We need a robotic cleaner for the floors of private pools, up to 8 × 4 m and 3 m deep. It's for a large pool equipment brand that takes about 20,000 a year and reopens our contract every year, so the bought items should be ones we can get from more than one maker. Owners drop it in, start it and walk away for 90 minutes. It has to sink by itself, land the right way up, cross 8 m in under a minute and cover the whole floor instead of running up and down one track. Walls aren't needed.

It plugs into their existing pool-side power box: 29 V DC, 120 W for the robot and 8 A for up to five seconds, with the only stop button on the box. The cable between them is to be 12 m long. Everything electrical in the water has to be IP68. Expect chlorine, grit and years of sun.

Keep it within 500 × 430 × 300 mm and 8.5 kg out of the water. It should move at least 15 m³ of water an hour through a filter that holds 2.5 litres, or 1 kg of wet dirt, and the owner must be able to empty that without tools. A full filter that hasn't drained yet weighs 60 N. People will pull the robot out one-handed while it's still full of water, or haul it up by the cable; take 120 N for either. Main drain covers stand up to 12 mm above the floor, and it mustn't get stuck on them.

# The design

## What the floor and the owner ask

A 90-minute run at 11 m/min with 262 mm wide rollers sweeps 90 × 11 × 0.262 = 260 m², eight times the 32 m² floor. Speed is therefore no problem; spreading the tracks is.

The hard loads come from people and dirt: 120 N on one handle or on the cable, 60 N on the filter's support, and a roller jammed by a toy. At 3 m the sealed parts see 0.3 bar.

## Where water, filter and motors go

The pump stands upright in the middle and blows up through the top. Its jet presses the robot down: at 15 m³/h through the 68 mm throat the water moves at 1.15 m/s, so the thrust is 4.2 kg/s × 1.15 = 5 N. The filter bag lies around the motors and comes out from below with the lid.

| Choice | Taken | Alternative | Why it loses |
|---|---|---|---|
| Filter | bag beside the motors, out from below | canister above the pump, opened from the top | 2.5 litres under a 216 mm cover needs 68 mm; on top of 222 mm that leaves 10 mm for handles |
| Steering | one motor, rear roller that skews | a motor for each side | a third rotating seal into the dry box, and a heading control |
| Drive to rollers | toothed belts | gear train over 152 mm | several idlers in gritty water, and meshes that dislike a skewing roller |
| Lid of the motor box | stainless sheet | plastic | pump heat, see below |

## Moving 15 m³ an hour

The propeller is 66 mm across with a pitch of 48 mm. At 2,800 rpm it would advance 2.24 m/s; over the ring between hub and throat (3,350 mm²) that is 27 m³/h without slip. The target allows 44% slip. At 0.05 bar, 15 m³/h is 21 W of water power against 64 W at the shaft.

Two slots of 190 × 20 mm in the lid let the water in. Flaps fall shut when the pump stops, so the dirt stays inside.

## Keeping the motors dry and cool

Both motors and the board share one housing with two rotating seals, a cable socket and one gasket. The pump motor takes 90 W and gives 64 W, so 26 W must leave. Through a 50 mm gap pad, 2 mm thick as squeezed, that costs 26 × 0.002 / (3 × 0.00196) = 9 K. Two millimetres of plastic lid would add about 100 K; stainless adds under 2 K. At 0.3 bar the 2 mm lid, taken as a strip 75 mm wide, sees 0.75 × 0.03 × 75² / 2² = 32 MPa.

## One drive, two rollers

The gearmotor gives 2.5 N·m at 52 rpm, 3.75 N·m at the current limit. With 24 teeth to 32, the rollers turn at 39 rpm: 11 m/min, or 44 s for 8 m. About 16 N rests on the floor, 5 N from the jet and an estimated 11.5 N of weight in water; at a friction of 0.6 the foam slips at 10 N, which needs 10 × 0.045 × 24/32 = 0.34 N·m. The rest is for grit, foam drag and ramps.

A jammed roller puts 3.75 / 0.0191 = 196 N on its belt; I estimate that twelve meshing teeth carry 290 N while they stay seated. Without preload the belt could jump first, so a jam must be tried before release, and the current limit lowered if it does. The outer belt runs 45 mm from the inner bearing, and the bearings sit 12 mm apart, so the outer one takes 196 × 45 / 12 = 735 N, about a third of a 6902's static rating. A loose cross-pin coupling keeps this off the gearbox.

## Fanning out the tracks

The rear roller's right bush sits in a slot with 3.4 mm to each side. The roller's own pull throws it to the leading end, which skews it by 0.5°. Over a 7.6 m run with a 290 mm wheelbase this turns the robot by at most 0.0087 / 0.29 × 7.6 = 0.23 rad, or 13°; scrubbing will reduce it. The bush changes ends at each reversal, so the turn keeps the same sense.

The rear belt pulls 25 mm from the left bush, the floor 196 mm from it. A preload of 50 N in each strand would make 2.5 N·m against roughly 1 N·m from a 5 N floor pull, and the roller would stay at one end. The guide rollers on eccentrics therefore only take up slack.

## Pieces, materials and processes

At 20,000 a year moulds suit nearly every shaped piece.

| Pieces | Material | Process | What it asks of the shape |
|---|---|---|---|
| Shell, side and top panels, handles, centre cover | ASA, for sun | injection moulding | draft, 2.5–3 mm walls, slotted sockets for uneven shrinkage |
| Chassis, bottom lid, eccentrics | ABS | injection moulding | slides for side holes and lip |
| Motor housing | PBT-GF30 | moulded, bearing seats bored | stock in the seats |
| Propeller | PP-GF30 | injection moulding | parting along the blades |
| Pulley, roller ends, axles, guide rollers, flaps, latches | acetal | injection moulding | even walls |
| Bushes | HDPE | injection moulding | a key against turning |
| Housing lid | stainless 316 | stamping, passivated | flat, burr away from the gasket |
| Motor brackets | galvanised steel, in the dry box | stamping | 2 mm sheet |
| Output shaft | stainless 316 | turned, milled, ground | wheel reliefs |
| Roller tubes | PVC pipe | sawn, bored, drilled, counterbored | bored ends, as raw bores vary; 1.75 mm of wall left under the sunk screw heads |
| Sleeves | PVA foam | cut from tube | bore 2 mm under the tube, for grip |
| Motor guard | PP sheet | die-cut, bent hot | constant section |
| Trim floats | closed-cell foam | die-cut | flat layers |
| Gasket, pads, drain flaps | NBR, EPDM, silicone | compression moulding | barbs on pads and flaps that strip out |
| Bag | microfibre | cut and sewn | elastic hem |

Bought are the motors, 608 and 6902 bearings, seals, T5-450 belts, gap pads, connectors and stainless screws.

## Cable and stop

The 8.5 mm floating cable has two 1 mm² cores. Twelve metres drop 0.42 Ω × 4.1 A = 1.7 V. It slides through a soft boss in the left panel and is held by a screwed saddle on the chassis, so a pull stays off the plug as long as the saddle grips. It then passes a grommet and runs inside the motor guard to a screwed M16 socket. The only stop button is on the box; the robot has none.

## Building and opening it

The motor unit is closed and leak-tested first. The cable, already threaded through the left panel and the chassis, is screwed on, and the unit is lifted into the chassis and slid sideways until its nose sits in the wall. Guard and pulley follow, then the right panel, rollers, belts, tensioners and left panel. The belts are set from above before deck floats, shell, top panel and handles go on. Propeller, duct ring and centre cover come next, and the lid with its bag clips in last.

The owner puts a finger through each of two sliding latches, draws them in and lifts the lid out by them. To change belts, the lid, the centre cover, the top panel with its handles, the shell and the left panel come off.

## Check against the brief

| Target | Verdict |
|---|---|
| 500 × 430 × 300 mm | Met: 445 × 385 × 270 over cable boss, stretched foam at full skew, and pads |
| 8.5 kg | Met dry: 7.7 kg; missed soaked: the foam sleeves soak up about 1.6 kg of water on top, which makes 9.3 kg. The buyer must say which counts; if it's the soaked weight, the sleeves may hold only 0.8 kg |
| 8 m in under a minute | Met by gearing: 44 s, or about 47 s with the cable's voltage drop; slip to be tested |
| 90 minutes, whole floor | To be tested; the fan depends on scrub. Turning one way also winds up the cable, by as much as 90 × 11 / 7.6 × 13 / 360 = 4.7 turns; a swivel isn't in the model yet, and is needed unless the cable proves to bear the twist |
| Sinks, lands upright | To be tested; I estimate 11.5 N in water, with buoyancy only 3 mm above the centre of mass |
| 29 V, 120 W, 12 m | 29 V and 12 m met; 120 W not shown. The motors' ratings leave no margin: 3.1 A for the pump and 1 A for the drive, 119 W at the box, and under 1 W for the board. The controller must also cap the steady sum at 120 W; both current limits together are 7.5 A, for three seconds |
| Chlorine, grit, sun | To be tested, the wet bushes for wear above all |
| IP68 at 3 m | To be tested |
| 15 m³/h | To be tested, with a clean and a loaded bag |
| 2.5 litres, no tools | Met: 2 × 26.5 × 112.5 × 271 mm beside the motors is 1.6 litres; with 0.2 under them and about 1.1 in the lid's rim, about 2.9 litres |
| 60 N full filter | To be tested: with even dirt 30 N on each latch and about 7 MPa in the lid's floor; with all of it in one half of the bag, 60 × (94 + 69) / 94 / 2 = 52 N on each latch |
| 120 N on one handle | To be tested: 120 × 146 / 4 on about 690 mm³ is 6 MPa in the bar, and 120 × 62 / 23 / 2 = 162 N on each screw; the deck needs a proof lift |
| 120 N on the cable | To be tested; the saddle holds by squeeze |
| 12 mm drain covers | To be tested: the lid and the side panels clear 15 mm, the roller tubes 45 − 63 / 2 = 13.5 mm, which leaves 1.5 mm for the foam to give. Panels down to 8 mm would strike a cover by 4 mm, so their lower edge lies level with the lid and rises fore and aft. The flanges of the roller ends keep to the tube's 63 mm, as 66 mm would clear just 12 mm, and the 2.4 mm high screw heads are sunk into the tube's wall, as raised ones would clear only 11 mm. Runs over a 12 mm cover must show that this is enough on soft foam |
| More than one source | Missed so far for both motors, whose shafts are made to order, and for the cable with its moulded-on plug; bearings, belts and screws are standard. Before release a second maker must be approved for each motor and for the cable, with plug and socket as a pair; the model's parts list names no makers for them yet. The board's connectors are listed as JST only and its motor bridge as DRV8870, so equivalents must be approved too |

The rear sleeve also runs close to the right panel at full skew, so the largest foam diameter must be worked out from that gap and set before release.

design.py (build123d, millimetres) builds the pieces and their assembly, and ends with product, the parts list, where each made piece names the folder of its shop programs. Its other words: bodies: what moves as one, the first standing still; joins: how the copies of a body hold; joints: a tree, each at 0 in the pose drawn; after: joints that move first; holds_by: the pair that keeps a setting, or hand, or load; lifted: off the floor for this move; stops: copies that meet at the end of a range; couples: gears, screws, belts and cables; rolls: how it runs on the floor; springs: their two ends; cables: drawn only; order: each copy with the way it comes from, and how far; show: about six seconds of the product at work; comes_out: pulls right out; along: threaded on before the wire is fixed; in_place: wound, tied or threaded where it sits; limbs: a latch, tab or flap that bends as part of its piece; carries: the load of its use; yearly: how many are made in a year; spec: the ratings, loads, sizes and flows of such a product; drives: what moves each axis; tools: tool points with their payload. Part 1 of 4:

FILE: design.py
"""Robotic pool cleaner. X runs along the rollers, Y is the travel, Z is up; the origin lies on the floor under the outlet."""

import math
from functools import cache

from build123d import *


# Moulding
WALL, THIN_WALL, RIB = 3, 2.5, 1.6
DRAFT, PIN_DRAFT, SHUT_DRAFT = 1, 0.6, 4  # on walls, on pins, and where the mould's halves shut on each other
SEAM_GAP, PLAY = 0.3, 0.25
COVE_R, ROOT_R, TIGHT_R = 1.2, 0.8, 0.6  # inside corners: between walls, at the roots of ribs and bosses, and beside a mating piece or behind a face that shows
DECK_SLOT, PANEL_SLOT = 0.5, 0.3  # to each side: sockets are drawn out toward the middle of their pattern, so mouldings that shrink unequally still meet, centred

# Thread-forming screws: size, cored pilot, clearance hole, boss
BIG, BIG_PILOT, BIG_CLEAR, BIG_BOSS = 4.2, 3.3, 4.6, 9
MID, MID_PILOT, MID_CLEAR, MID_BOSS = 3.5, 2.8, 3.9, 7.5
SMALL, SMALL_PILOT, SMALL_CLEAR, SMALL_BOSS = 2.9, 2.3, 3.2, 6.5
BIG_FILLED, MID_FILLED, SMALL_FILLED = 3.55, 2.95, 2.45  # wider pilots in glass-filled plastic

# Dome: an arch from roller to roller, crowned and bowed along X
HALF_WIDTH, CORNER_R = 218.5, 6
DOME_HALF, BOW_R = 185.5, 3000
DOME_TOP, CROWN_R, ARCH_FOOT = 213, 750, 70  # heights
ARCH_POLES = ((1, 0), (1, 0.8), (0.5, 1.2))  # as shares of the arch's half width and rise
BAND_HALF, BAND_TOP, STEP_W = 180.5, 205, 8  # the sunk middle band and its bevelled steps
STEP_LINES = ((75, 205, 0.2), (78, 82, -0.53))  # x at a height z, and how fast the step spreads going down
STRIP_MID, STRIP_END, STRIP_Y = 203.5, 194, 146  # the lowered strip along each side
STRIP_FLOOR = ((186, 0.5, -2.5), (246, 17, 12.5))  # x, and its depth at the flank and at the top
SHELL_HALF, BROW_Z, SEAM_TIP = 215.5, 82, 85
SEAM = ((100, 180.5), (140, 175.5), (170, 168.5), (200, 156.5), (SHELL_HALF, 146.5))  # between white and blue, in plan
SHELL_SCREWS, SHELL_RIBS_X, SHELL_RIB, SHELL_RIB_Z = (126, 78), (148, 182), 11, (200, 145)

# Side panels
PANEL_FOOT = ((112, 15), (190, 36))  # y and z of the lower edge, which clears a drain cover as the lid does
ROLLER_NOTCH = ((141, 79), (153, 0))  # x and z
FIELD, FIELD_DEPTH = ((118, 38), (66, 120)), 2  # stiffening field
WELL_D, WELL_BORE, WELL_END, WELL_STEP, WELL_SOCKET = 14, 9.4, 162, 191.5, 1.5  # screw wells
PANEL_RIB, PANEL_RIBS_Y, PANEL_RIB_Z, ENTRY_RING = 20, (0, 35, 100), 100, (35, 6)
SIDE_FLOATS, SIDE_FLOAT_T, SIDE_FLOAT_R, SIDE_FLOAT_HOLE = (3, 2), 10, 15, 12.5  # layers on the left, where the drive is, and on the right; stretched over the wells
SIDE_FLOAT_EDGE, FLOAT_SHELF = ((92, 68), (92, 155), (50, 170)), 66.5  # y and z
GATE_RELIEF, GATE_RELIEF_Z = (10, 0.8), (171, 175.5)  # half width and depth of the pocket for the vestige of the shell's gate
POST_Y, POST_LOW_Z, POST_TOP_Z, POST_D = 60, 26, 140, 10
BOSS_Y, BOSS_D, BOSS_H, BOSS_DOME_D, BOSS_WAIST = 111, 37, 8, 25, (30, 2)  # cable entry; its brim stands off the wall

# Floating cable and its anchorage
CABLE_D, CABLE_BEND, CABLE_Z, CABLE_HOLE = 8.5, 26, 126, 25  # the holes in panel and chassis let its plug through
CLAMP_X, CLAMP_Y, CLAMP_SCREW, CLAMP_W, CLAMP_T, CLAMP_BITE, CLAMP_RIB = 170, 75, 11, 11, 3.5, 0.5, 2.2
GROMMET_AT = (34, CABLE_Z)

# Top panel, centre cover and grille
TOP_D, TOP_FLAT, TOP_GAP = 280, 122, 0.6
COVER_D, COVER_FLATS, COVER_FIELD = 216, 145, 140
COVER_FOOT, COVER_EAVE, COVER_TOP = 195.5, 210, 222  # heights
BLANK_W, BLANK_DEPTH = 30, 0.3  # the faint field on the left wing
DISC_D, DISC_DEPTH = 138, 0.2  # and the one round the grille
GRILLE_D, GRILLE_RING_D, GRILLE_HUB_D, GRILLE_DOME_D, GRILLE_DEPTH = 95, 65, 13, 9, 5
VANES, VANE_W, VANE_TIP_W, VANE_OFFSET, VANE_KNEE, VANE_KINK = 12, 1.7, 4.2, 2.8, 23, 38
COVER_HOLES, COVER_HOLE_D, COVER_PCD, COVER_SCREW_ANGLES, COVER_SEAT = 6, 9, 115, (150, 330), 217
POCKET_FLOOR, POCKET_MOUTH, POCKET_TOP = (116.5, 11), (122, 14), 206  # x and half width of the tabs' pockets
POCKET_ROOT = COVER_D / 2 - 4
TAB_X, TAB_SLOT, TAB_LEG, TAB_BARB, TAB_RETURN, TAB_CATCH_Z = 112.5, (3.5, 11.4), 1.4, 0.8, 65, 188  # legs

# Handles
HANDLE_TOP, HANDLE_UNDER, HANDLE_TOE = 268, 243.5, (45, 200)  # heights
HANDLE_IN, HANDLE_FLAT, HANDLE_OUT, HANDLE_BEVEL, HANDLE_R = 91.5, (100, 121.5), 130.5, 10, 2.5
HANDLE_HEEL, HANDLE_KNEE = (76, 185), 113  # the legs' backs lean out to this y under the bar
HANDLE_END, HANDLE_SHOULDER, HANDLE_SPREAD = 74, (82.5, 264), 22
HANDLE_CORNER, HANDLE_CORNER_ANGLE, HANDLE_CORNER_R = 63, 38, 18  # the bar's outer corner
HANDLE_WINDOW, WINDOW_DRAFT = 73, 2.5  # half the opening for the hand
HANDLE_CROOK_R = 3  # the blend from the bar's inner face to each leg
THUMB, THUMB_D, THUMB_DEPTH = (95.5, 111), 25, 0.4  # the shallow scallop on each leg's outer face, in plan
HANDLE_FACET, HANDLE_FACET_LEAN = ((35, 105.5, 188), (HANDLE_IN, 80.5, 257.5)), 11  # a leg's inner face: y, x and z at both ends
PLINTH, PLINTH_R = ((98, 49.5), (106, 49), (110, 83.5), (73.5, 85.5)), 2.5  # the top panel rises to each leg
PLINTH_AT, PLINTH_FALL, PLINTH_BLEND = (95, 70, 201), (6.5, 13.5), ((-10, 6.4), (-4, 4.4), (-2.2, 1.9), (0, 0.3))  # its face, how that falls along X and Y, and its spread below it
HANDLE_SCREW, HANDLE_PEG, HANDLE_SEAT, FOOT_GAP = (93.5, 72), (99.5, 59.5), 205, 0.1
STRUTS = (((98, 106), 52), ((82, 104), 82))  # x and y of the webs that carry a leg's toe and heel to the deck
LINER_SCREW_X, LINER_SEAT, LINER_RIB_Y, LINER_RIB = 36, 247, 100, 7
PAD_D, PAD_X, PAD_Y, PAD_TOP, PAD_SEAT_D = 15, 62.5, 111, 270, 16.5
PAD_SEAT, PAD_STEM_D, PAD_STEM_L, PAD_BARB = 267, 6, 5, 0.7

# Duct ring and propeller
THROAT_D, DUCT_D, DUCT_RIM_D, DUCT_PCD, DUCT_PIN_ANGLES = 68, 73, 77, 94, (45, 225)
DUCT_FOOT, DUCT_FLANGE_Z, DUCT_TOP, DUCT_FLANGE_D = 171, 203, 210, 124
BLADES, BLADE_ARC, BLADE_FIRST, PROP_D, PROP_HUB_D = 3, 90, 172, 66, 19
PROP_Z, PROP_H, PROP_PITCH, BLADE_T = 180, 20, 48, 2.5

# Rollers
ROLLER_Y, ROLLER_D, SLEEVE_L, SLEEVE_WALL = 145, 90, 262, 14.5
AXLE_Z = ROLLER_D / 2
TUBE_D, TUBE_WALL, TUBE_END, TUBE_SCREW_X = 63, 4.7, 141, 136  # PVC pipe 63 x 4.7, ISO 1452
TUBE_SEAT, TUBE_LEAD = (54.5, 23), 1  # both ends are bored and chamfered, as the raw pipe's bore runs from 52.2 to 53.9
PLUG_D = TUBE_SEAT[0] - 0.3
TUBE_SINK = (6.2, 2.5)  # counterbores for the screw heads, which would otherwise touch a drain cover
PLUG_L, END_FLANGE_D, END_FLANGE_T, END_L = 22, TUBE_D, 2.5, 36  # the flange clears the floor as the tube does
FLOOD_D, FLOOD_ANGLES, STUB_SCREW_R = 4, (30, 150, 210, 330), 16  # the holes let the air out of the tube and the water in
STUB_D, STUB_BORE, STUB_L, STUB_FLANGE_D, END_PLAY = 12, 7, 27, 55, 0.8
BUSH_D, BUSH_X, BUSH_FLANGE_D, BUSH_KEY, AXLE_BOSS_D = 17, 183, 22, (3, 5), 21.5
STUB_X = TUBE_END + END_L
BUSH_END = STUB_X + STUB_L + END_PLAY + 2
BUSH_MIDDLE = (BUSH_X + 2 + BUSH_END) / 2
# Steering: the rear roller's right bush lies in a slot, and the roller's own pull throws it to the leading end.
# The skewed roller turns the robot by about 10 degrees in a run of 7.5 m, the same way round in both directions.
# Its belt pulls on a lever of 25 against the floor's 196, so the belt is set without preload.
SKEW = 0.5
SKEW_SLOT = round((BUSH_MIDDLE + BUSH_END) * math.radians(SKEW) - 0.1, 1)  # to each side

# Belts and their tensioners
# At the drive's peak a jammed roller puts 196 N on its belt; twelve teeth in mesh carry 290 N.
BELT_PITCH, BELT_W, BELT_BACK, BELT_TOOTH = 5, 10, 1, 1.2  # T5 profile, DIN 7721
MOTOR_TEETH, ROLLER_TEETH, GROOVE_DEPTH = 24, 32, 1.75
DRIVE_Z, PULLEY_X, PULLEY_FACE, PULLEY_FLANGE_T, PULLEY_FLANGE_D, PULLEY_LEAD = 91, 151, 11, 1.5, 43, 4
PULLEY_L = 2 * PULLEY_FACE + PULLEY_FLANGE_T
PULLEY_END = PULLEY_X + PULLEY_L + 2 * PULLEY_FLANGE_T
BELT_X = [PULLEY_X + PULLEY_FLANGE_T + PULLEY_FACE / 2 + k * (PULLEY_FACE + PULLEY_FLANGE_T) for k in (0, 1)]
GUIDE_D, GUIDE_FLANGE_D, GUIDE_L = 30, 34, PULLEY_END - PULLEY_X
TENSIONER_Y, TENSIONER_Z = 68, 87.5
ECCENTRIC_D, ECCENTRIC_THROW, ECCENTRIC_HEX, ECCENTRIC_SET = 23, 4, (27, 3.5), 15  # as set the belt's path is 450; half a turn takes it from 448 to 452.5
SERRATIONS, SERRATION, SERRATION_R = 24, (1.2, 0.6), (5.2, 6.6)
ECCENTRIC_X = (PULLEY_X - 0.4, PULLEY_END + 0.4 + ECCENTRIC_HEX[1])

# Chassis and motor guard
CHASSIS_X, CHASSIS_Y, CHASSIS_R, CHASSIS_WALL, CHASSIS_FOOT, DECK_Z = 146, 94.5, 8, 3.5, 18.5, 176
DECK_RIB, WALL_RIB, WALL_RIBS, WALL_RIB_PITCH, WALL_RIB_RAMP, MOUTH_LEAD = (2.4, 8), 3.5, 11, 21, (51, 60), 2
DRAIN_Y, DRAIN_Z, DRAIN_D, DRAIN_TAIL_Z, DRAIN_TAIL_PITCH, DRAIN_TAIL_D, DRAIN_ROOT, DRAIN_OPEN = 34, 37, 18, 53, 14, 3, 4, 30
GUARD_HALF, GUARD_Y, GUARD_FOOT, GUARD_T, GUARD_R, GUARD_LIP, GUARD_LIP_R = 137, 52, 57, 2, 12, 67, 2
GUARD_SCREWS, GUARD_HOLE, GUARD_PITCH, GUARD_COLUMNS, GUARD_ROWS, GUARD_FLOOR_ROWS = (62, 62), 10, 14, 19, 7, 5
GUARD_TOP, GUARD_FIRST_ROW = DECK_Z - CHASSIS_WALL, 77
FLOAT_X, FLOAT_SIZE, FLOAT_R, FLOAT_PEG_Y, FLOAT_HOLE, FLOAT_PEG = 86, (42, 88, 12), 5, 28, 10, (11.5, 15)

# Sealed motor unit
BOX_X, BOX_Y, BOX_R, BOX_WALL, BOX_Z = (-124, 92), 38, 10, 3.5, 67
BOX_FLANGE, BOX_FLANGE_T, BOX_SCREW_OUT, BOX_BOSS_H = 10, 4.2, 5.5, 14
BOX_SCREW_X, BOX_SCREW_END_Y, BOX_PINS, BOX_PIN_D = (-97, -43, 11, 65), 25, (-83, 51), 3
BOX_RIBS_X, BOX_RIB, BOX_RIB_TOP = (-112, -70, -16, 38, 80), 2.6, 114  # they stiffen the flange, and back the guard against the suction
BOX_ROOF, TOWER_ROOF, TOWER_X = 120.5, 156, 46
MOUNTS, UNIT_SLIDE = (35, 25.5), 37  # the unit is lifted into the chassis, then slid left until its nose sits in the wall
GASKET_IN, GASKET_W, GASKET_H, GROOVE_W, GROOVE_H = 0.3, 2, 2.5, 3.3, 2
HEAT_PAD, DRIVE_PAD = (50, 2.5), (45, 22, 7)  # the motors squeeze them by 0.5 and by 2
PUMP_D, PUMP_L, PUMP_Z, PUMP_PILOT_D, PUMP_PCD = 60, 76, 145, 22, 40
PLATE_HALF, PLATE_NOTCH, PLATE_R = (40, 30.5), (30, 20), 3
PUMP_SHAFT_D, PROP_SHAFT_D, PROP_SHAFT_FLAT, SEAL_LEAD = 8, 6, 2.5, 2.5
BEARING_GRIP = 0.04  # outer rings in the housing, on the diameter
PUMP_BEARING, PUMP_SEAL, PUMP_BEARING_Z, PUMP_NOSE_D, PUMP_SEAT_Z = (8, 22, 7), (7, 16, 7), 153.5, 29, 150  # 608, DIN 3760
PUMP_WEB, PUMP_WEB_RELIEF = (13.5, 2), (17, 0.5)  # bore and height of the web between bearing and seal, which passes an anvil; its relief clears the bearing's shield
STAR_RING, NOSE_RING = (15, 22, 0.5), (20, 28, 0.5)  # push-in retaining rings for bores of 22 and 28
GEARBOX_D, GEARBOX_L, DRIVE_MOTOR_D, DRIVE_MOTOR_L, GEARBOX_X = 42, 30, 38, 50, 112
GEARBOX_PILOT_D, GEARBOX_PCD, GEARBOX_SHAFT_D, GEARBOX_SHAFT_L, CROSS_PIN_D, CROSS_PIN_X = 14, 31, 8, 14, 3, 118.5
SHEET_T, BRACKET_R, BRACKET_TOP, BRACKET_W, BRACKET_LEGS, BRACKET_SCREWS = 2, 2, DRIVE_Z + 25, 62, (28, 48), (96, 25.5)
DRIVE_BEARING, DRIVE_SEAL, DRIVE_BEARING_X, DRIVE_SEAL_X = (15, 28, 7), (12, 28, 7), (122, 134), 141  # 6902, DIN 3760; a jam puts 740 N on the outer one, a third of its static rating
DRIVE_NOSE_D, DRIVE_NOSE_X = 35, 150
SHAFT_X, SHAFT_D, SHAFT_COLLAR_D, SHAFT_SEAT_D, SHAFT_FLAT, SHAFT_FLATS = 116, DRIVE_BEARING[0], 17.5, 10, 3.75, 2
SHAFT_L = PULLEY_END - SHAFT_X
SHAFT_SOCKET, SHAFT_SLOT, SHAFT_RELIEF, SHAFT_CHAMFER, CROSS_PIN_L = (8.8, 12), (3.8, 5), (14.6, 1.5), 0.5, 14
SHAFT_THREAD, SHAFT_TAP_DRILL = (5, 10, 15), 4.2  # M5: size, tapped and drilled depth
SOCKET_AT, SOCKET_D, SOCKET_HEX, SOCKET_NOSE, SOCKET_TAIL, SOCKET_BORE = (68, -8), 16, (22, 3.5), 13, 9, (11, 8)  # M16 x 1.5, with an O-ring under its hexagon
SOCKET_CORD, SOCKET_RECESS, SOCKET_NUT, SOCKET_PINS = 1.5, (19.5, 1.2), (19, 3), (1.6, 4.5)
PLUG_RING, PLUG_ELBOW = (21, 5, 17), (26, 25)  # across, from and to; height and length of the outlet
BOARD_X, BOARD_Z, BOARD_SIZE, BOARD_R = 60, 99, (54, 60, 1.6), 5  # it hangs from the roof, parts downward
BOARD_HOLES = [(x, y) for x in (-9, 21) for y in (-25.5, 25.5)]
HEADERS = {"supply": (-20, 0), "pump": (-20, -12), "drive": (-20, 12), "probe": (23, 0)}  # on the board; no plug reaches both posts of another's header
HEADER_PITCH = {"supply": 3.96, "pump": 7.92, "drive": 2.5, "probe": 2.54}  # JST VH; JST VH with the middle post left out; JST XH; pin header
HEADER_HOLE = {"supply": 1.7, "pump": 1.7, "drive": 1, "probe": 1}
VH_TOP, XH_TOP = 16.5, 9.8  # mated heights
PROBE_L, PROBE_TAIL, PROBE_POST = 29, 3, 0.64  # the leak probe ends just over the lid, lower than either motor

# Bottom lid, valves, latches and bag
LID_Z, LID_RAMP = CHASSIS_FOOT - CHASSIS_WALL, (8, 2)  # 15 over the floor, so that it clears a drain cover
LID_RIM, LID_RIM_R, LID_RIM_TOP, LID_RIM_DRAFT, LID_LIP = (136.5, 85), 6, CHASSIS_FOOT + 29, 1.5, (3, 2.5)  # at its top; the lip catches the bag's hem
LID_GUIDES, LID_GUIDE_H, LID_GUIDE_PLAY = (100, 70), (15, 21), 0.6  # they centre the lid 6 before the latches meet the chassis
INTAKE_Y, INTAKE_L, INTAKE_W, INTAKE_TOP = 60, 190, 20, CHASSIS_FOOT + 6
HINGE_Y, HINGE_D, FLAP_T, FLAP_OPEN, TRUNNION_L = 75, 4, 2, 70, 5
HINGE_Z = INTAKE_TOP + HINGE_D / 2
FLAP_L, FRAME_SCREW_X, FRAME_Z = INTAKE_L + 2 * THIN_WALL, 111, CHASSIS_FOOT + 11.5
LATCH_Z, LATCH_T, LATCH_W, LATCH_L, LATCH_TRAVEL, LATCH_LEAD = CHASSIS_FOOT + 5, 4, 28, 58, 5, 3.2
FINGER_X, FINGER_HOLE, FINGER_COLLAR, FINGER_ROOM = 125, (16, 20), 2, 10  # a finger goes through each latch and hooks over it
LATCH_BAY_X, LATCH_BAY_Y, KEEPER_SCREW = 80, 27, (110, 21.5)
SPRING_D, SPRING_WIRE, SPRING_L, SPRING_FREE, SPRING_COILS = 4, 0.5, 20, 25, 18
SUPPORT_D, SUPPORT_X, SUPPORT_Y, SUPPORT_TOP, SUPPORT_R, SUPPORT_SOCKET = 4, 127, 68, 159, 15, 16
SUPPORT_FOOT, SUPPORT_FOOT_R, SUPPORT_HOLD_X = 18, 6, 114.5
HEM_CORD, HEM_GRIP = 4, 0.3
BAG_T, BAG_LEAN, BAG_SADDLE_Y, BAG_SADDLE_Z, BAG_R, BAG_TOP = 1, 2.5, 55, 54.5, 10, 161
BAG_HEM_Z, BAG_HALF = LID_RIM_TOP + BAG_T, LID_RIM[0] - BAG_T

UP = (Align.CENTER, Align.CENTER, Align.MIN)
SIDES = (-1, 1)
TURNS = (Rot(0, 0, 180), Rot(0, 0, 0))  # a piece drawn on the + side, and its copy on the - side first


def tan(angle):
    return math.tan(math.radians(angle))


def polar(radius, angle):
    return radius * math.cos(math.radians(angle)), radius * math.sin(math.radians(angle))


def corners(x, y):
    return [(i * x, j * y) for i in SIDES for j in SIDES]


def down(x, y, z):
    """A place whose Z points to the floor."""
    return Pos(x, y, z) * Rot(180, 0, 0)


def across(side, x, y, z):
    """A place on that side of the robot whose Z points outward."""
    return Pos(side * x, y, z) * Rot(0, 90 * side, 0)


def inward(side, x, y, z):
    return Pos(side * x, y, z) * Rot(0, -90 * side, 0)


def peg(d, length, draft=PIN_DRAFT):
    """A boss on the current places: d across at its root."""
    Cone(d / 2, d / 2 - length * tan(draft), length, align=UP)


def bore(d, depth, draft=0):
    """A hole along Z of the current places: d across at its mouth."""
    if draft:
        Cone(d / 2, d / 2 - depth * tan(draft), depth, align=UP, mode=Mode.SUBTRACT)
    else:
        Cylinder(d / 2, depth, align=UP, mode=Mode.SUBTRACT)


def pilot(d, depth):
    """A cored hole that is d across at half its depth."""
    bore(d + depth * tan(PIN_DRAFT), depth, PIN_DRAFT)


def outline(plane, points):
    with BuildSketch(plane) as sketch:
        Polygon(*points, align=None)
    return sketch.sketch


def both_ways(points):
    """Half an outline, completed by its mirror image."""
    return [*points, *((-u, v) for u, v in reversed(points))]


def spin(*points, mode=Mode.ADD):
    """Revolves an outline of (radius, z) about Z."""
    revolve(outline(Plane.XZ, points), Axis.Z, mode=mode)


def block(x, y, z, r=0, draft=DRAFT, mode=Mode.ADD):
    """A drafted block: x and y are its limits at z[0], and it narrows toward z[1]."""
    with BuildSketch(Plane((sum(x) / 2, sum(y) / 2, z[0]), x_dir=(1, 0, 0), z_dir=(0, 0, z[1] - z[0]))) as base:
        size = abs(x[1] - x[0]), abs(y[1] - y[0])
        RectangleRounded(*size, r) if r else Rectangle(*size)
    extrude(base.sketch, amount=abs(z[1] - z[0]), taper=draft, mode=mode)


@cache
def gusset(width, height, tip=2):
    """A drafted rib that stands on z = 0 and leans against x = 0."""
    with BuildPart() as rib:
        for z, length, thick in ((0, width, RIB + 0.2), (height, tip, RIB + 0.2 - 2 * height * tan(PIN_DRAFT))):
            with BuildSketch(Plane.XY.offset(z)):
                Rectangle(length, thick, align=(Align.MIN, Align.CENTER))
        loft(ruled=True)
    return rib.part


def key_block(width, length, reach):
    """A drafted key that stands on z = 0."""
    with BuildPart() as key:
        block(span(reach), span(width / 2), (0, length))
    return key.part


def oblong(d, play, length, draft=0):
    """A peg or hole that stands on z = 0, drawn out by play to each side along X."""
    with BuildPart() as body:
        with BuildSketch():
            SlotCenterToCenter(2 * play, d)
        extrude(amount=length, taper=draft)
    return body.part


def radial(place, middle):
    """The place, turned about its Z until its X points at the middle of a pattern."""
    aim = Plane(place).to_local_coords(Vector(middle))
    return place * Rot(0, 0, math.degrees(math.atan2(aim.Y, aim.X)))


def creases(part, turn, where):
    """The edges at which the part's faces turn outward by this angle or more (inward, if it is negative), and whose middle passes the test."""
    beside = {}
    for face in part.faces():
        for edge in face.edges().filter_by(lambda edge: where(edge @ 0.5)):
            beside.setdefault(edge, []).append((face.normal_at(edge @ 0.5), edge % 0.5))
    pairs = ((edge, *faces) for edge, faces in beside.items() if len(faces) == 2)
    return [edge for edge, (first, way), (second, _) in pairs if first.get_angle(second) > abs(turn) and first.cross(second).dot(way) * turn > 0]


def cove(part, radius, where=lambda point: True):
    """Rounds inside corners."""
    fillet(creases(part, -60, where), radius)


def span(half, middle=0):
    return middle - half, middle + half


# ---------------------------------------------------------------- the skin


def dome_size(x):
    return DOME_HALF - x * x / (2 * BOW_R), DOME_TOP - x * x / (2 * CROWN_R)


def arch_poles(half, top):
    return both_ways([(half * u, ARCH_FOOT + (top - ARCH_FOOT) * v) for u, v in ARCH_POLES])


def dome_z(x, y):
    """The height of the shoulders over a point of the plan."""
    poles, low, high = arch_poles(*dome_size(x)), 0, 0.5
    for _ in range(30):
        t = (low + high) / 2
        reach, height = (sum(math.comb(5, i) * t**i * (1 - t) ** (5 - i) * p[k] for i, p in enumerate(poles)) for k in (0, 1))
        low, high = (t, high) if reach > abs(y) else (low, t)
    return height


def arch(x, half, top, lean=0, about=0, foot=0):
    """A section of the body; its plane may lean about a height."""
    points = [(x + lean * (about - z), y, z) for y, z in [(half, foot), *arch_poles(half, top), (-half, foot)]]
    with BuildLine(mode=Mode.PRIVATE) as rim:
        Bezier(*points[1:-1])
        Polyline(points[-2], points[-1], points[0], points[1])
    return Face(rim.wire())


@cache
def shoulders(inset, end, edge=0):
    with BuildPart() as body:
        loft([arch(x, *(size - inset for size in dome_size(x)), foot=-inset) for x in (-end, -end / 2, 0, end / 2, end)])
        if edge:
            fillet([e for f in body.faces().filter_by(Plane.YZ) for e in f.edges() if e.center().Z > 1], edge)
    return body.part


@cache
def side_strip(inset):
    """What the lowered strip takes off the +X side."""
    with BuildPart() as cut:
        for z, spread, flare in ((125, 1, -6), (200, -2.5, 14)):
            with BuildSketch(Plane.XY.offset(z)):
                with BuildLine():
                    y = STRIP_Y + flare + inset
                    crease = ThreePointArc((STRIP_END + spread - inset, -y), (STRIP_MID + 2 + spread - inset, 0), (STRIP_END + spread - inset, y))
                    Polyline(crease @ 1, (240, y - 2), (240, 2 - y), crease @ 0)
                make_face()
        loft(ruled=True)
        loft([arch(x, dome_size(x)[0] - flank - inset, dome_size(x)[1] - top - inset) for x, flank, top in STRIP_FLOOR], ruled=True, mode=Mode.SUBTRACT)
    return cut.part


@cache
def band_and_steps(inset):
    """The middle band, with the bevels that rise from it to the shoulders."""
    half, top = dome_size(SEAM_TIP)
    wider, higher = (half - BAND_HALF) / 2, (top - BAND_TOP) / 2
    small, large = (BAND_HALF - wider - inset, BAND_TOP - higher - inset), (half + wider - inset, top + higher - inset)
    with BuildPart() as body:
        for x, z, lean in STEP_LINES:
            x += inset / 4
            loft([arch(x - STEP_W, *small, lean, z, -20), arch(x + STEP_W, *large, lean, z, -20), arch(300, *large, foot=-20)], ruled=True)
        mirror(about=Plane.YZ)
        extrude(arch(-180, BAND_HALF - inset, BAND_TOP - inset, foot=-10), amount=360, dir=(1, 0, 0))
    return body.part


@cache
def skin(inset=0, end=HALF_WIDTH + 12, edge=0, band=True):
    """The whole body as one solid, or the room that lies inset inside it."""
    with BuildPart() as body:
        add(shoulders(inset, end, edge))
        if band:
            add(band_and_steps(inset), mode=Mode.INTERSECT)
        add([side_strip(inset), side_strip(inset).mirror(Plane.YZ)], mode=Mode.SUBTRACT)
    return body.part


@cache
def white_zone(grow=0):
    """Where the skin belongs to the shell."""
    seam = [(x + grow, dome_z(x, y) - grow) for x, y in SEAM]
    with BuildPart() as zone:
        with BuildSketch(Plane.XZ):
            with BuildLine():
                Spline(seam)
                Polyline(seam[-1], (SHELL_HALF + grow, 300), (0, 300), (0, BROW_Z - grow), (SEAM_TIP + grow, BROW_Z - grow), seam[0])
            make_face()
            mirror(about=Plane.YZ)
        extrude(amount=300, both=True)
        with Locations((0, 0, 110)):
            Box(2 * (SHELL_HALF + grow), 2 * (STRIP_Y + 0.5 + grow), 190, align=UP)
    return zone.part


def flatted_disc(d, flats, z):
    with BuildSketch(Plane.XY.offset(z)) as sketch:
        Circle(d / 2)
        Rectangle(2 * d, flats, mode=Mode.INTERSECT)
    return sketch.sketch


def top_plug(gap=0):
    """The top panel's outline, widening upward."""
    with BuildPart() as plug:
        extrude(flatted_disc(TOP_D - 1 + 2 * gap, 2 * (TOP_FLAT + gap), DECK_Z - 10), amount=50, taper=-DRAFT)
    return plug.part


def deck_bosses(places, roof, top):
    """Bosses that reach from inside a roof down to the chassis deck; their pilots end at top."""
    with BuildPart() as bosses:
        with Locations([down(x, y, DECK_Z + 40) for x, y in corners(*places)]):
            peg(BIG_BOSS + 0.4, 40)
        add(roof, mode=Mode.INTERSECT)
        with Locations([(x, y, DECK_Z) for x, y in corners(*places)]):
            pilot(BIG_PILOT, top - DECK_Z)
    return bosses.part


def make_shell():
    with BuildPart() as ribs:
        for x in SHELL_RIBS_X:
            block(span(1.1, x), span(DOME_HALF), SHELL_RIB_Z, draft=PIN_DRAFT)
        mirror(about=Plane.YZ)
        add(shoulders(WALL / 2, HALF_WIDTH), mode=Mode.INTERSECT)
        add(shoulders(WALL + SHELL_RIB, HALF_WIDTH), mode=Mode.SUBTRACT)
    with BuildPart() as shell:
        add(skin(0, HALF_WIDTH, CORNER_R))
        add(skin(WALL), mode=Mode.SUBTRACT)
        add(ribs.part)
        add(white_zone(), mode=Mode.INTERSECT)
        add(top_plug(TOP_GAP), mode=Mode.SUBTRACT)
        add(deck_bosses(SHELL_SCREWS, skin(WALL / 2), round(dome_z(*SHELL_SCREWS)) - WALL - 1))
    return shell.part


SIDE_POSTS = [(j * POST_Y, z) for z in (POST_LOW_Z, POST_TOP_Z) for j in SIDES]
TENSIONERS = [(j * TENSIONER_Y, TENSIONER_Z) for j in SIDES]


def panel_trim(grow=0):
    """What is cut from the side panel's lower edge: room for the rollers, and a rising foot."""
    (y0, z0), (y1, z1) = PANEL_FOOT
    with BuildPart() as trim:
        feet = []
        for x, rise in ((HALF_WIDTH + 60, -2), (HALF_WIDTH - 90, 3)):
            with BuildSketch(Plane.YZ.offset(x)) as foot:
                Polygon(*both_ways([(300, -60), (300, z1 + rise + grow), (y1, z1 + rise + grow), (y0, z0 + rise + grow)]), align=None)
                fillet(foot.vertices().filter_by(lambda v: abs(v.X) == y0), 120)
            feet.append(foot.sketch)
        loft(ruled=True)
        (x0, z0), (x1, z1) = ROLLER_NOTCH
        with BuildSketch(Plane.XZ) as notch:
            Polygon((0, -60), (x1 + grow, -60), (x1 + grow, z1), (x0 + grow, z0 + grow), (0, BROW_Z + 7 + grow), align=None)
            fillet(notch.vertices().filter_by(lambda v: abs(v.X - x0) < 1), 12)
        extrude(amount=300, both=True)
    return trim.part


def panel_field(inset):
    """The sunk field in the side wall."""
    with BuildPart() as field:
        with BuildSketch(Plane.YZ.offset(HALF_WIDTH - FIELD_DEPTH - inset)) as floor:
            Polygon(*both_ways(FIELD), align=None)
            fillet(floor.vertices(), 14)
            if inset:
                offset(amount=inset / 2)
        extrude(amount=FIELD_DEPTH + 1, taper=-45)
    return field.part


def post_d(x):
    """A chassis post's diameter so far from the middle."""
    return POST_D - 2 * (x - CHASSIS_X + 2) * tan(PIN_DRAFT)


def screw_wells(places, root, end):
    """Wells from the side wall in to x = end, where a slotted socket takes the chassis' post."""
    with Locations([inward(1, root, y, z) for y, z in places]):
        peg(WELL_D + 3.5, root - WELL_STEP)
    with Locations([inward(1, WELL_STEP, y, z) for y, z in places]):
        peg(WELL_D, WELL_STEP - end)
    with Locations([inward(1, HALF_WIDTH, y, z) for y, z in places]):
        bore(WELL_BORE + 2.6, HALF_WIDTH - WELL_STEP - THIN_WALL, PIN_DRAFT)
        bore(WELL_BORE + 0.3, HALF_WIDTH - end - WALL - WELL_SOCKET, PIN_DRAFT)
    with Locations([radial(across(1, end, y, z), (end, 0, (POST_LOW_Z + POST_TOP_Z) / 2)) for y, z in places]):
        add([oblong(post_d(end) + 0.2, PANEL_SLOT, WELL_SOCKET), oblong(BIG_CLEAR, PANEL_SLOT, WELL_SOCKET + WALL)], mode=Mode.SUBTRACT)


def bush_seat(y, slot=0):
    """A seat for a roller's bush, drawn out by slot to each side."""
    inner, mouth = HALF_WIDTH - THIN_WALL, BUSH_X + 2.15
    for place, d, mode in ((inward(1, inner, y, AXLE_Z), AXLE_BOSS_D + 0.5, Mode.ADD), (across(1, mouth, y, AXLE_Z), BUSH_D, Mode.SUBTRACT)):
        with BuildSketch(Plane(place)) as section:
            SlotCenterToCenter(2 * slot, d, rotation=90) if slot else Circle(d / 2)
        extrude(section.sketch, amount=inner - mouth, taper=PIN_DRAFT, mode=mode)
    with Locations(across(1, mouth, y, AXLE_Z - BUSH_D / 2)):  # notch for the bush's key, on the unloaded side
        add(key_block(BUSH_KEY[0] + 0.4 + 2 * slot, BUSH_KEY[1] + 0.5, 4), mode=Mode.SUBTRACT)


def round_roots(panel, places, d):
    """Rounds the corners where wells, seats or rings of this diameter meet the side wall and its ribs."""
    cove(panel, TIGHT_R, lambda p: p.X > HALF_WIDTH - WALL - PANEL_RIB and any(math.dist((p.Y, p.Z), place) < d / 2 + 2 for place in places))


def serrations(grow=0):
    """A ring of radial teeth that stand on z = 0."""
    (width, height), (inner, outer) = SERRATION, SERRATION_R
    with BuildPart() as tooth:
        extrude(outline(Plane.YZ.offset(inner - grow), [(-width / 2, 0), (width / 2, 0), (0, height)]), amount=outer - inner + 2 * grow, dir=(1, 0, 0))
    return [Rot(0, 0, 360 * k / SERRATIONS) * tooth.part for k in range(SERRATIONS)]


@cache
def side_panel():
    """What the two panels share, on the +X side."""
    inner = HALF_WIDTH - THIN_WALL
    with BuildPart() as ribs:  # tie the roller seats to the wall and the flanks
        with BuildSketch(Plane.YZ.offset(inner)):
            with Locations((0, AXLE_Z), (0, PANEL_RIB_Z)):
                Rectangle(2 * DOME_HALF, RIB + 0.4)
            for places, low in ((PANEL_RIBS_Y, PANEL_FOOT[0][1] + 8), ([ROLLER_Y], AXLE_Z)):
                with Locations([(y, PANEL_RIB_Z) for y in {j * y for y in places for j in SIDES}]):
                    Rectangle(RIB + 0.4, PANEL_RIB_Z - low, align=(Align.CENTER, Align.MAX))
            with Locations((0, FLOAT_SHELF)):  # a bay for the floats
                Rectangle(2 * PANEL_RIBS_Y[-1] - RIB - 0.4, PANEL_RIB_Z, align=(Align.CENTER, Align.MIN), mode=Mode.SUBTRACT)
                Rectangle(2 * PANEL_RIBS_Y[-1], RIB + 0.4)
        extrude(amount=-PANEL_RIB, taper=PIN_DRAFT)
        add(skin(WALL / 2, HALF_WIDTH, 0, False), mode=Mode.INTERSECT)
    with BuildPart() as panel:
        add(skin(0, HALF_WIDTH, CORNER_R, False))
        add(skin(WALL, inner, WALL, False), mode=Mode.SUBTRACT)
        split(bisect_by=Plane.YZ.offset(SEAM_TIP - 5))
        add([white_zone(SEAM_GAP), panel_trim()], mode=Mode.SUBTRACT)
        add(panel_field(THIN_WALL))
        add(ribs.part)
        add(panel_field(0), mode=Mode.SUBTRACT)
        cove(panel.part, TIGHT_R, lambda p: p.Z < PANEL_RIB_Z + WALL and p.X > inner - PANEL_RIB - 1)
        block((SHELL_HALF, inner + GATE_RELIEF[1]), span(GATE_RELIEF[0]), GATE_RELIEF_Z, draft=0, mode=Mode.SUBTRACT)
        screw_wells(SIDE_POSTS, inner + 1, WELL_END)
        bush_seat(-ROLLER_Y)
        round_roots(panel.part, SIDE_POSTS, WELL_D + 3.5)
        round_roots(panel.part, [(-ROLLER_Y, AXLE_Z)], AXLE_BOSS_D)
    return panel.part


def make_right_panel():
    with BuildPart() as panel:
        add(side_panel())
        bush_seat(ROLLER_Y, SKEW_SLOT)
        round_roots(panel.part, [(ROLLER_Y, AXLE_Z)], AXLE_BOSS_D + 2 * SKEW_SLOT)
    return panel.part


def make_left_panel():
    with BuildPart() as twin:
        add(side_panel())
        bush_seat(ROLLER_Y)
        screw_wells(TENSIONERS, HALF_WIDTH - FIELD_DEPTH - 1, ECCENTRIC_X[1])
        with Locations([inward(1, ECCENTRIC_X[1], y, z) for y, z in TENSIONERS]):  # lock the eccentrics
            add(serrations())
        with Locations(inward(1, HALF_WIDTH - THIN_WALL, BOSS_Y, CABLE_Z)):  # a ring rib stiffens the cable entry
            peg(*ENTRY_RING)
            bore(ENTRY_RING[0] - 2 * RIB - 0.8, ENTRY_RING[1], -PIN_DRAFT)
        with Locations(inward(1, HALF_WIDTH, BOSS_Y, CABLE_Z)):
            bore(CABLE_HOLE, THIN_WALL)
        round_roots(twin.part, [(ROLLER_Y, AXLE_Z)], AXLE_BOSS_D)
        round_roots(twin.part, TENSIONERS, WELL_D + 3.5)
        round_roots(twin.part, [(BOSS_Y, CABLE_Z)], ENTRY_RING[0])
    with BuildPart() as panel:
        add(twin.part.mirror(Plane.YZ))
    return panel.part


def make_side_boss():
    """The cable's bend guard: it comes on the cable and snaps into the side wall, from which Z points outward."""
    r, dome, neck, way = BOSS_D / 2, BOSS_DOME_D / 2, CABLE_HOLE / 2, CABLE_D / 2 + PLAY
    waist, brim, catch = BOSS_WAIST[0] / 2, BOSS_WAIST[1], -THIN_WALL - 0.05
    with BuildPart() as boss:
        with BuildSketch(Plane.XZ):
            with BuildLine():
                Polyline((way + 2, BOSS_H), (way + 0.7, BOSS_H - 1), (way + 0.2, BOSS_H - 3), (way, catch - 3), (neck - 0.6, catch - 3),  # bore, neck and barb
                         (neck + 0.8, catch - 0.6), (neck + 0.8, catch), (neck, catch), (neck, 0), (waist, 0), (r, brim), (r, brim + 0.4))
                RadiusArc((r, brim + 0.4), (r - 2, 4), -2.2)
                Line((r - 2, 4), (dome + 0.5, 4.7))
                RadiusArc((dome + 0.5, 4.7), (way + 2, BOSS_H), -7.5)
            make_face()
        revolve(axis=Axis.Z)
        spin((way + 2.2, catch - 3), (neck - 2, catch - 3), (neck - 2.2, 3.5), (way + 2.6, 5), mode=Mode.SUBTRACT)  # cored out
    return boss.part


def cable_notch(z, r):
    """The cable's way along Y, at that height."""
    with Locations((0, 0, z)):
        Cylinder(r, 2 * CLAMP_W, rotation=(90, 0, 0), mode=Mode.SUBTRACT)


def make_cable_clamp():
    """Strain-relief saddle: its rib presses the cable between the two webs of the chassis' pedestal. z = 0 lies on the cable's axis."""
    way, reach = CABLE_D / 2 + PLAY, CLAMP_SCREW + BIG_BOSS / 2 + 0.5
    with BuildPart() as clamp:
        with BuildSketch(Plane.XZ):
            Rectangle(2 * reach, CLAMP_T, align=(Align.CENTER, Align.MIN))
            Circle(way + THIN_WALL)
            Circle(way, mode=Mode.SUBTRACT)
        extrude(amount=CLAMP_W, both=True)
        block(span(way + 1), span(CLAMP_RIB / 2), (way + 0.5, 0))
        cable_notch(0, CABLE_D / 2 - CLAMP_BITE)
        block(span(reach), span(CLAMP_W / 2), (0, CABLE_D), 4, mode=Mode.INTERSECT)
        with GridLocations(2 * CLAMP_SCREW, 0, 2, 1):
            bore(BIG_CLEAR, CLAMP_T)
    return clamp.part


def pocket_outline(x, half, z, grow=0):
    """A tab's pocket narrows outward."""
    with BuildSketch(Plane.XY.offset(z)) as sketch:
        Polygon((POCKET_ROOT, -half - 0.8 - grow), (x + grow, 2.2 - half - grow), (x + grow, half - 2.2 + grow), (POCKET_ROOT, half + 0.8 + grow), align=None)
        fillet(sketch.vertices().group_by(Axis.X)[-1], 2.5 + grow)
    return sketch.sketch


def tab_pocket(grow=0):
    with BuildPart() as pocket:
        loft([pocket_outline(*POCKET_FLOOR, COVER_FOOT - grow, grow), pocket_outline(*POCKET_MOUTH, POCKET_TOP + 0.5, grow)], ruled=True)
        mirror(about=Plane.YZ)
    return pocket.part


def cover_plug(grow, low, high):
    """The centre cover's outline, narrowing upward."""
    with BuildPart() as plug:
        extrude(flatted_disc(COVER_D + 0.4 + 2 * grow, COVER_FLATS + 0.4 + 2 * grow, low), amount=high - low, taper=DRAFT)
    return plug.part


def plinth_face(lift=0):
    return Plane(Vector(PLINTH_AT) + (0, 0, lift), x_dir=(1, 0, -tan(PLINTH_FALL[0])), z_dir=(tan(PLINTH_FALL[0]), tan(PLINTH_FALL[1]), 1))


def on_four_sides(part):
    pair = [part, part.mirror(Plane.YZ)]
    return [*pair, *(half.mirror(Plane.XZ) for half in pair)]


@cache
def plinths(inset=0):
    """The blends from the dome to the feet of the handles."""
    face = plinth_face(-inset)
    points = [face.to_local_coords(face.intersect(Axis((x, y, 0), (0, 0, 1)))) for x, y in PLINTH]
    sections = []
    for depth, spread in PLINTH_BLEND:
        with BuildSketch(face.offset(depth)) as section:
            Polygon(*((point.X, point.Y) for point in points), align=None)
            offset(amount=spread - inset / 2, kind=Kind.INTERSECTION)
            fillet(section.vertices(), PLINTH_R + spread - inset / 2)
        sections.append(section.sketch)
    with BuildPart() as plinth:
        loft(sections[:2])
        loft(sections[1:])
        split(bisect_by=Plane((HANDLE_WINDOW + 2.5 + inset, 0, PLINTH_AT[2]), z_dir=(1, 0, -tan(6))))  # ends at the step
    return on_four_sides(plinth.part)


@cache
def top_roof():
    """The room under the middle of the top panel's wall."""
    with BuildPart() as roof:
        add([skin(WALL / 2), *plinths(WALL / 2)])
    return roof.part


def make_top_panel():
    with BuildPart() as cups:
        add(tab_pocket(THIN_WALL))
        add(skin(WALL / 2), mode=Mode.INTERSECT)
    with BuildPart() as struts:
        for (x0, x1), y in STRUTS:
            for i, j in corners(1, 1):
                block((i * x0, i * x1), span(DECK_RIB[0] / 2, j * y), (HANDLE_SEAT, DECK_Z), draft=PIN_DRAFT)
        add(top_roof(), mode=Mode.INTERSECT)
    with BuildPart() as spacer:  # a handle's screw clamps it to the deck
        r, waist = BIG_BOSS / 2, PLINTH_AT[2] - WALL / 2
        spin((0, DECK_Z), (r - 0.15, DECK_Z), (r + 0.1, waist), (r, HANDLE_SEAT), (0, HANDLE_SEAT))
    with BuildPart() as panel:
        add(skin(0, HALF_WIDTH, CORNER_R))
        add(plinths())
        add([skin(WALL), *plinths(WALL)], mode=Mode.SUBTRACT)
        add(top_plug(), mode=Mode.INTERSECT)
        add(cups.part)
        for side in SIDES:  # sleeves for the tabs' legs
            block(span(TAB_SLOT[0] / 2 + 1.5, side * TAB_X), span(TAB_SLOT[1] / 2 + 1.5), (COVER_FOOT - 1, TAB_CATCH_Z))
            block(span(TAB_SLOT[0] / 2 + 0.1, side * TAB_X), span(TAB_SLOT[1] / 2 + 0.1), (COVER_FOOT, TAB_CATCH_Z), draft=PIN_DRAFT, mode=Mode.SUBTRACT)
        add([tab_pocket(), cover_plug(TOP_GAP, TAB_CATCH_Z - 2, COVER_TOP)], mode=Mode.SUBTRACT)
        add(struts.part)
        with Locations(corners(*HANDLE_SCREW)):
            add(spacer.part)
        with Locations([(x, y, DECK_Z) for x, y in corners(*HANDLE_SCREW)]):
            pilot(BIG_CLEAR + 0.2, HANDLE_SEAT - DECK_Z)
        with Locations([(x, y, HANDLE_SEAT - 2.5) for x, y in corners(*HANDLE_PEG)]):
            peg(BIG_PILOT - 0.1, 6.5)
    return panel.part


def cover_body(inset):
    fall = (COVER_TOP - COVER_EAVE) / (COVER_D / 2 - COVER_FIELD / 2)
    with BuildPart() as body:
        add(cover_plug(-inset, COVER_FOOT, COVER_TOP + 5))
        roof = [(COVER_D, COVER_FOOT - 40), (COVER_D, COVER_TOP - inset - fall * (COVER_D - COVER_FIELD / 2)), (COVER_FIELD / 2 - inset / 6, COVER_TOP - inset)]
        extrude(outline(Plane.XZ, both_ways(roof)), amount=COVER_D, both=True, mode=Mode.INTERSECT)
    return body.part


def grille_windows(z):
    """What the hub, the ring and the kinked vanes leave open."""
    with BuildSketch() as vane:
        along, aside = Vector(*polar(1, -VANE_KINK)), Vector(*polar(1, 90 - VANE_KINK))
        knee, tip = Vector(VANE_KNEE, VANE_OFFSET), Vector(VANE_KNEE, VANE_OFFSET) + along * 32
        bend = Vector(tan(VANE_KINK / 2), 1) * VANE_W / 2
        Polygon((0, VANE_OFFSET - VANE_W / 2), knee - bend, tip - aside * VANE_TIP_W / 2, tip + aside * VANE_TIP_W / 2, knee + bend, (0, VANE_OFFSET + VANE_W / 2), align=None)
        fillet(vane.vertices().filter_by(lambda v: abs(v.X - VANE_KNEE) < 1), 8)
    with BuildSketch(Plane.XY.offset(z)) as windows:
        Circle(GRILLE_D / 2)
        Circle((GRILLE_RING_D + VANE_W) / 2, mode=Mode.SUBTRACT)
        Circle((GRILLE_RING_D - VANE_W) / 2)
        Circle(GRILLE_HUB_D / 2, mode=Mode.SUBTRACT)
        with PolarLocations(0, VANES):
            add(vane.sketch, mode=Mode.SUBTRACT)
    return windows.sketch


COVER_SCREWS = [polar(COVER_PCD / 2, angle) for angle in COVER_SCREW_ANGLES]
COVER_WELL_Z = COVER_SEAT - THIN_WALL


def make_centre_cover():
    with BuildPart() as blank:
        with BuildSketch(Plane.XY.offset(COVER_EAVE - 5)), Locations((-COVER_FIELD / 2 - 1, 0)):
            SlotOverall(2 * BLANK_W, BLANK_W, align=(Align.MAX, Align.CENTER))
        extrude(amount=20)
        add(cover_body(0).moved(Pos(-1, 0, 0.3 - BLANK_DEPTH - 0.3 - (COVER_TOP - COVER_EAVE) / (COVER_D / 2 - COVER_FIELD / 2))), mode=Mode.SUBTRACT)
    with BuildPart() as cover:
        add(cover_body(0))
        fillet([e for e in cover.edges() if e.bounding_box().min.Z > COVER_FOOT + 1 and not (abs(e.center().Y) < 1 and abs(e.center().X) < COVER_FIELD / 2 + 1)], 1.2)
        add(cover_body(THIN_WALL), mode=Mode.SUBTRACT)
        with Locations(down(0, 0, COVER_TOP - 1)):
            peg(GRILLE_D + 4, GRILLE_DEPTH - 1, DRAFT)
        cove(cover.part, TIGHT_R)
        add(blank.part, mode=Mode.SUBTRACT)
        extrude(grille_windows(COVER_TOP), amount=-GRILLE_DEPTH, taper=DRAFT, mode=Mode.SUBTRACT)
        with Locations(down(0, 0, COVER_TOP)):
            bore(DISC_D, DISC_DEPTH)
        with Locations((0, 0, COVER_TOP - DISC_DEPTH - 5.5)):
            Sphere(7.1, arc_size1=50, align=None)
        with Locations((0, 0, COVER_TOP - GRILLE_DEPTH)):
            bore(GRILLE_DOME_D - 1, GRILLE_DEPTH - 1.5, DRAFT)
        with Locations([down(x, y, COVER_TOP - 1) for x, y in COVER_SCREWS]):
            peg(COVER_HOLE_D + 4, COVER_TOP - 1 - COVER_WELL_Z)
        with Locations(down(0, 0, COVER_TOP)), PolarLocations(COVER_PCD / 2, COVER_HOLES, 30):
            bore(COVER_HOLE_D, COVER_TOP - COVER_SEAT, DRAFT)
        with Locations([(x, y, COVER_WELL_Z) for x, y in COVER_SCREWS]):
            bore(MID_CLEAR, THIN_WALL)
        with BuildSketch(Plane.XY.offset(COVER_FOOT)):  # lugs under the tabs
            add(pocket_outline(*POCKET_FLOOR, 0, -0.6))
            Circle(COVER_D / 2 - 1, mode=Mode.SUBTRACT)
            with Locations((TAB_X, 0)):
                Rectangle(TAB_SLOT[0] + 0.2, TAB_SLOT[1] + 2 * TAB_BARB + 0.2, mode=Mode.SUBTRACT)
            mirror(about=Plane.YZ)
        extrude(amount=THIN_WALL)
    return cover.part

def make_tab():
    """Snaps through a lug of the centre cover into the top panel, and pries out again; z = 0 is the underside of its head."""
    catch, y = TAB_CATCH_Z - COVER_FOOT - THIN_WALL - 0.1, TAB_SLOT[1] / 2 - 0.1
    with BuildPart() as tab:
        with BuildSketch(), Locations((-TAB_X, 0)):
            add(pocket_outline(*POCKET_FLOOR, 0, -0.6))
            Rectangle(COVER_D + 1.2, COVER_D, mode=Mode.SUBTRACT)
        extrude(amount=THIN_WALL)
        extrude(outline(Plane.XZ, [(-4, 4 * tan(SHUT_DRAFT)), (0, 0), (5, 0.06), (5, THIN_WALL - 0.6), (-4, THIN_WALL)]), amount=20, both=True, mode=Mode.INTERSECT)  # falls outward
        leg = [(y - TAB_LEG, 1), (y - TAB_LEG, catch - 4), (y - 0.4, catch - 4), (y + TAB_BARB, catch - 1), (y + TAB_BARB, catch - TAB_BARB / tan(TAB_RETURN)), (y, catch), (y, 1)]
        extrude(outline(Plane.YZ, leg), amount=TAB_SLOT[0] / 2 - PLAY, both=True)
        mirror(about=Plane.XZ)
    return tab.part


def shifted(plane, points, by):
    """A polygon with every side moved inward."""
    with BuildSketch(plane) as sketch:
        Polygon(*points, align=None)
        if by:
            offset(amount=-by, kind=Kind.INTERSECTION)
    return sketch.sketch


def handle_tent(inset):
    """The upper faces of the +Y handle, carried down into the dome."""
    low, (toe_y, toe_z), (x, z) = DECK_Z - 6, HANDLE_TOE, HANDLE_SHOULDER
    rise, lean = (HANDLE_TOP - toe_z) / (HANDLE_FLAT[0] - toe_y), tan(DRAFT)
    bevel = HANDLE_TOP - HANDLE_BEVEL
    back = [(HANDLE_OUT + (HANDLE_UNDER - height) * lean, height) for height in (low, bevel)]
    side = [(toe_y - (toe_z - low) / rise, low), *back, (HANDLE_FLAT[1], HANDLE_TOP), (HANDLE_FLAT[0], HANDLE_TOP)]
    front = both_ways([(x + (z - low + 5) * tan(HANDLE_SPREAD), low - 5), (x, z), (2 * HANDLE_END - x, 2 * HANDLE_TOP - z)])
    with BuildPart() as tent:
        extrude(shifted(Plane.YZ, side, inset), amount=150, both=True)
        extrude(shifted(Plane.XZ, front, inset), amount=150, both=True, mode=Mode.INTERSECT)
        for i in SIDES:
            corner = Plane((i * HANDLE_CORNER, HANDLE_OUT, HANDLE_UNDER), z_dir=(*polar(1, 90 - i * HANDLE_CORNER_ANGLE), lean))
            split(bisect_by=corner.offset(-inset), keep=Keep.BOTTOM)
        fillet([e for e in tent.edges() if e.center().Y > HANDLE_OUT - inset - 1 and e.bounding_box().size.Z > 50], HANDLE_CORNER_R - inset)
        (y0, x0, z0), (y1, x1, z1) = HANDLE_FACET
        facet = Plane((x1, y1, z1), z_dir=Vector(x1 - x0, y1 - y0, z1 - z0).cross(Vector(tan(HANDLE_FACET_LEAN), 0, 1)))
        with BuildPart(mode=Mode.SUBTRACT) as crook:
            block(span(150), (0, HANDLE_IN + inset + 25 * lean), (HANDLE_UNDER + 25, low - 10))
            split(bisect_by=facet.offset(inset), keep=Keep.BOTTOM)
            split(bisect_by=Plane((-x1, y1, z1), z_dir=(-facet.z_dir.X, facet.z_dir.Y, facet.z_dir.Z)).offset(inset), keep=Keep.BOTTOM)
            fillet([e for e in crook.edges() if e.center().Y > HANDLE_IN - 5 and e.bounding_box().size.Z > 50], HANDLE_CROOK_R + inset)
    return tent.part


def handle_underside(inset):
    """All that lies under the bar and behind the legs."""
    (y, z), lean = HANDLE_HEEL, (HANDLE_KNEE - HANDLE_HEEL[0]) / (HANDLE_UNDER - HANDLE_HEEL[1])
    back = y - inset * math.hypot(1, lean)
    side = [(back - 40 * lean, z - 40), (200, z - 40), (200, HANDLE_UNDER + inset), (back + (HANDLE_UNDER + inset - z) * lean, HANDLE_UNDER + inset)]
    with BuildPart() as under:
        extrude(outline(Plane.YZ, side), amount=200, both=True)
    return under.part


def window_x(z):
    return HANDLE_WINDOW + (HANDLE_UNDER - z) * tan(WINDOW_DRAFT)


def under_handle(lift):
    """All that lies below the faces of the plinths."""
    with BuildPart() as under:
        block((0, 200), span(200), (DECK_Z - 50, HANDLE_TOP), draft=0)
        split(bisect_by=plinth_face(lift), keep=Keep.BOTTOM)
        mirror(about=Plane.YZ)
    return under.part


@cache
def handle_solid():
    with BuildPart() as scallops:
        with Locations([(i * THUMB[0], THUMB[1], HANDLE_HEEL[1]) for i in SIDES]):
            Cylinder(THUMB_D / 2, HANDLE_TOP - HANDLE_HEEL[1], align=UP)
        add(handle_tent(THUMB_DEPTH), mode=Mode.SUBTRACT)
    with BuildPart() as solid:
        add(handle_tent(0))
        add(handle_underside(0), mode=Mode.SUBTRACT)
        extrude(outline(Plane.XZ, both_ways([(window_x(z), z) for z in (DECK_Z - 20, HANDLE_UNDER)])), amount=200, both=True, mode=Mode.SUBTRACT)
        fillet([e for e in solid.edges() if e.bounding_box().max.Z > HANDLE_HEEL[1]], HANDLE_R)
        add([under_handle(FOOT_GAP), scallops.part], mode=Mode.SUBTRACT)
    return solid.part


def handle_room(inset):
    """The hollows of the bar and the legs, with a web between them."""
    low = HANDLE_HEEL[1]
    web = [(window_x(low), low), (HANDLE_WINDOW + 3.2, low), (HANDLE_WINDOW + 4, HANDLE_TOP), (HANDLE_WINDOW - 0.3, HANDLE_TOP), (HANDLE_WINDOW, HANDLE_UNDER)]
    with BuildPart() as room:
        add(handle_tent(inset))
        for i in SIDES:
            extrude(outline(Plane.XZ, [(i * x, z) for x, z in web][::i]), amount=200, both=True, mode=Mode.SUBTRACT)
        fillet(room.edges().filter_by(Axis.X).group_by(Axis.Z)[-1].sort_by(Axis.Y)[-1], inset)
        fillet(creases(room.part, 5, lambda p: p.Z > HANDLE_TOE[1] and (abs(p.X) > HANDLE_WINDOW + 3 or HANDLE_IN + 2 < p.Y < HANDLE_KNEE + 5)), ROOT_R)
    return room.part


def make_handle():
    legs = [(i * x, y) for i in SIDES for x, y in (HANDLE_SCREW, HANDLE_PEG)]
    bar = [(i * LINER_SCREW_X, PAD_Y) for i in SIDES]
    pads = [(i * PAD_X, PAD_Y) for i in SIDES]
    with BuildPart() as bosses:
        with Locations([down(x, y, HANDLE_TOP) for x, y in legs]):
            peg(BIG_BOSS, HANDLE_TOP - HANDLE_SEAT)
        with Locations([down(x, y, HANDLE_TOP) for x, y in bar]):
            peg(MID_BOSS, HANDLE_TOP - LINER_SEAT - THIN_WALL)
        with Locations([down(x, y, HANDLE_TOP) for x, y in pads]):
            peg(PAD_STEM_D + 4, HANDLE_TOP - PAD_SEAT + PAD_STEM_L)
        add(handle_tent(THIN_WALL / 2), mode=Mode.INTERSECT)
    with BuildPart() as handle:
        add(handle_solid())
        add([handle_room(THIN_WALL), handle_underside(THIN_WALL)], mode=Mode.SUBTRACT)
        fillet(creases(handle.part, -45, lambda p: p.Y > HANDLE_KNEE + 5), ROOT_R)  # the bar's rear corners
        add(bosses.part)
        cove(handle.part, ROOT_R, lambda p: abs(p.X) < LINER_SCREW_X + MID_BOSS and p.Z > HANDLE_TOP - WALL)
        for (x, y), depth in ((HANDLE_SCREW, 21), (HANDLE_PEG, 6)):
            with Locations([(i * x, y, HANDLE_SEAT) for i in SIDES]):
                pilot(BIG_PILOT, depth)
        with Locations([(x, y, LINER_SEAT + THIN_WALL) for x, y in bar]):
            pilot(MID_PILOT, HANDLE_TOP - LINER_SEAT - 2 * THIN_WALL)
        with Locations([down(x, y, HANDLE_TOP) for x, y in pads]):
            bore(PAD_SEAT_D, HANDLE_TOP - PAD_SEAT, 10)
            pilot(PAD_STEM_D, HANDLE_TOP - PAD_SEAT + PAD_STEM_L)
    return handle.part


def make_handle_liner():
    """Closes the handle from below."""
    with BuildPart() as liner:
        add(handle_solid())
        add(handle_underside(THIN_WALL - 0.1), mode=Mode.INTERSECT)
        block(span(HANDLE_WINDOW - 0.4), (HANDLE_IN + THIN_WALL + 0.5, HANDLE_KNEE + 3), (HANDLE_UNDER, HANDLE_UNDER + THIN_WALL - 0.1), draft=0)
        block(span(HANDLE_WINDOW - 3), span(1, LINER_RIB_Y), (HANDLE_UNDER + 1, HANDLE_UNDER + THIN_WALL + LINER_RIB))
        with Locations([(i * LINER_SCREW_X, PAD_Y, HANDLE_UNDER + 1) for i in SIDES]):
            peg(MID_BOSS + 4.5, LINER_SEAT + THIN_WALL + 1.5 - HANDLE_UNDER - 1)
        cove(liner.part, ROOT_R, lambda p: abs(p.X) < HANDLE_WINDOW - 2)
        with Locations([(i * LINER_SCREW_X, PAD_Y, HANDLE_UNDER) for i in SIDES]):
            bore(MID_BOSS, LINER_SEAT - HANDLE_UNDER, DRAFT)
            bore(MID_CLEAR, 10)
        with Locations([(i * LINER_SCREW_X, PAD_Y, LINER_SEAT + THIN_WALL) for i in SIDES]):
            bore(MID_BOSS, 2)
    return liner.part
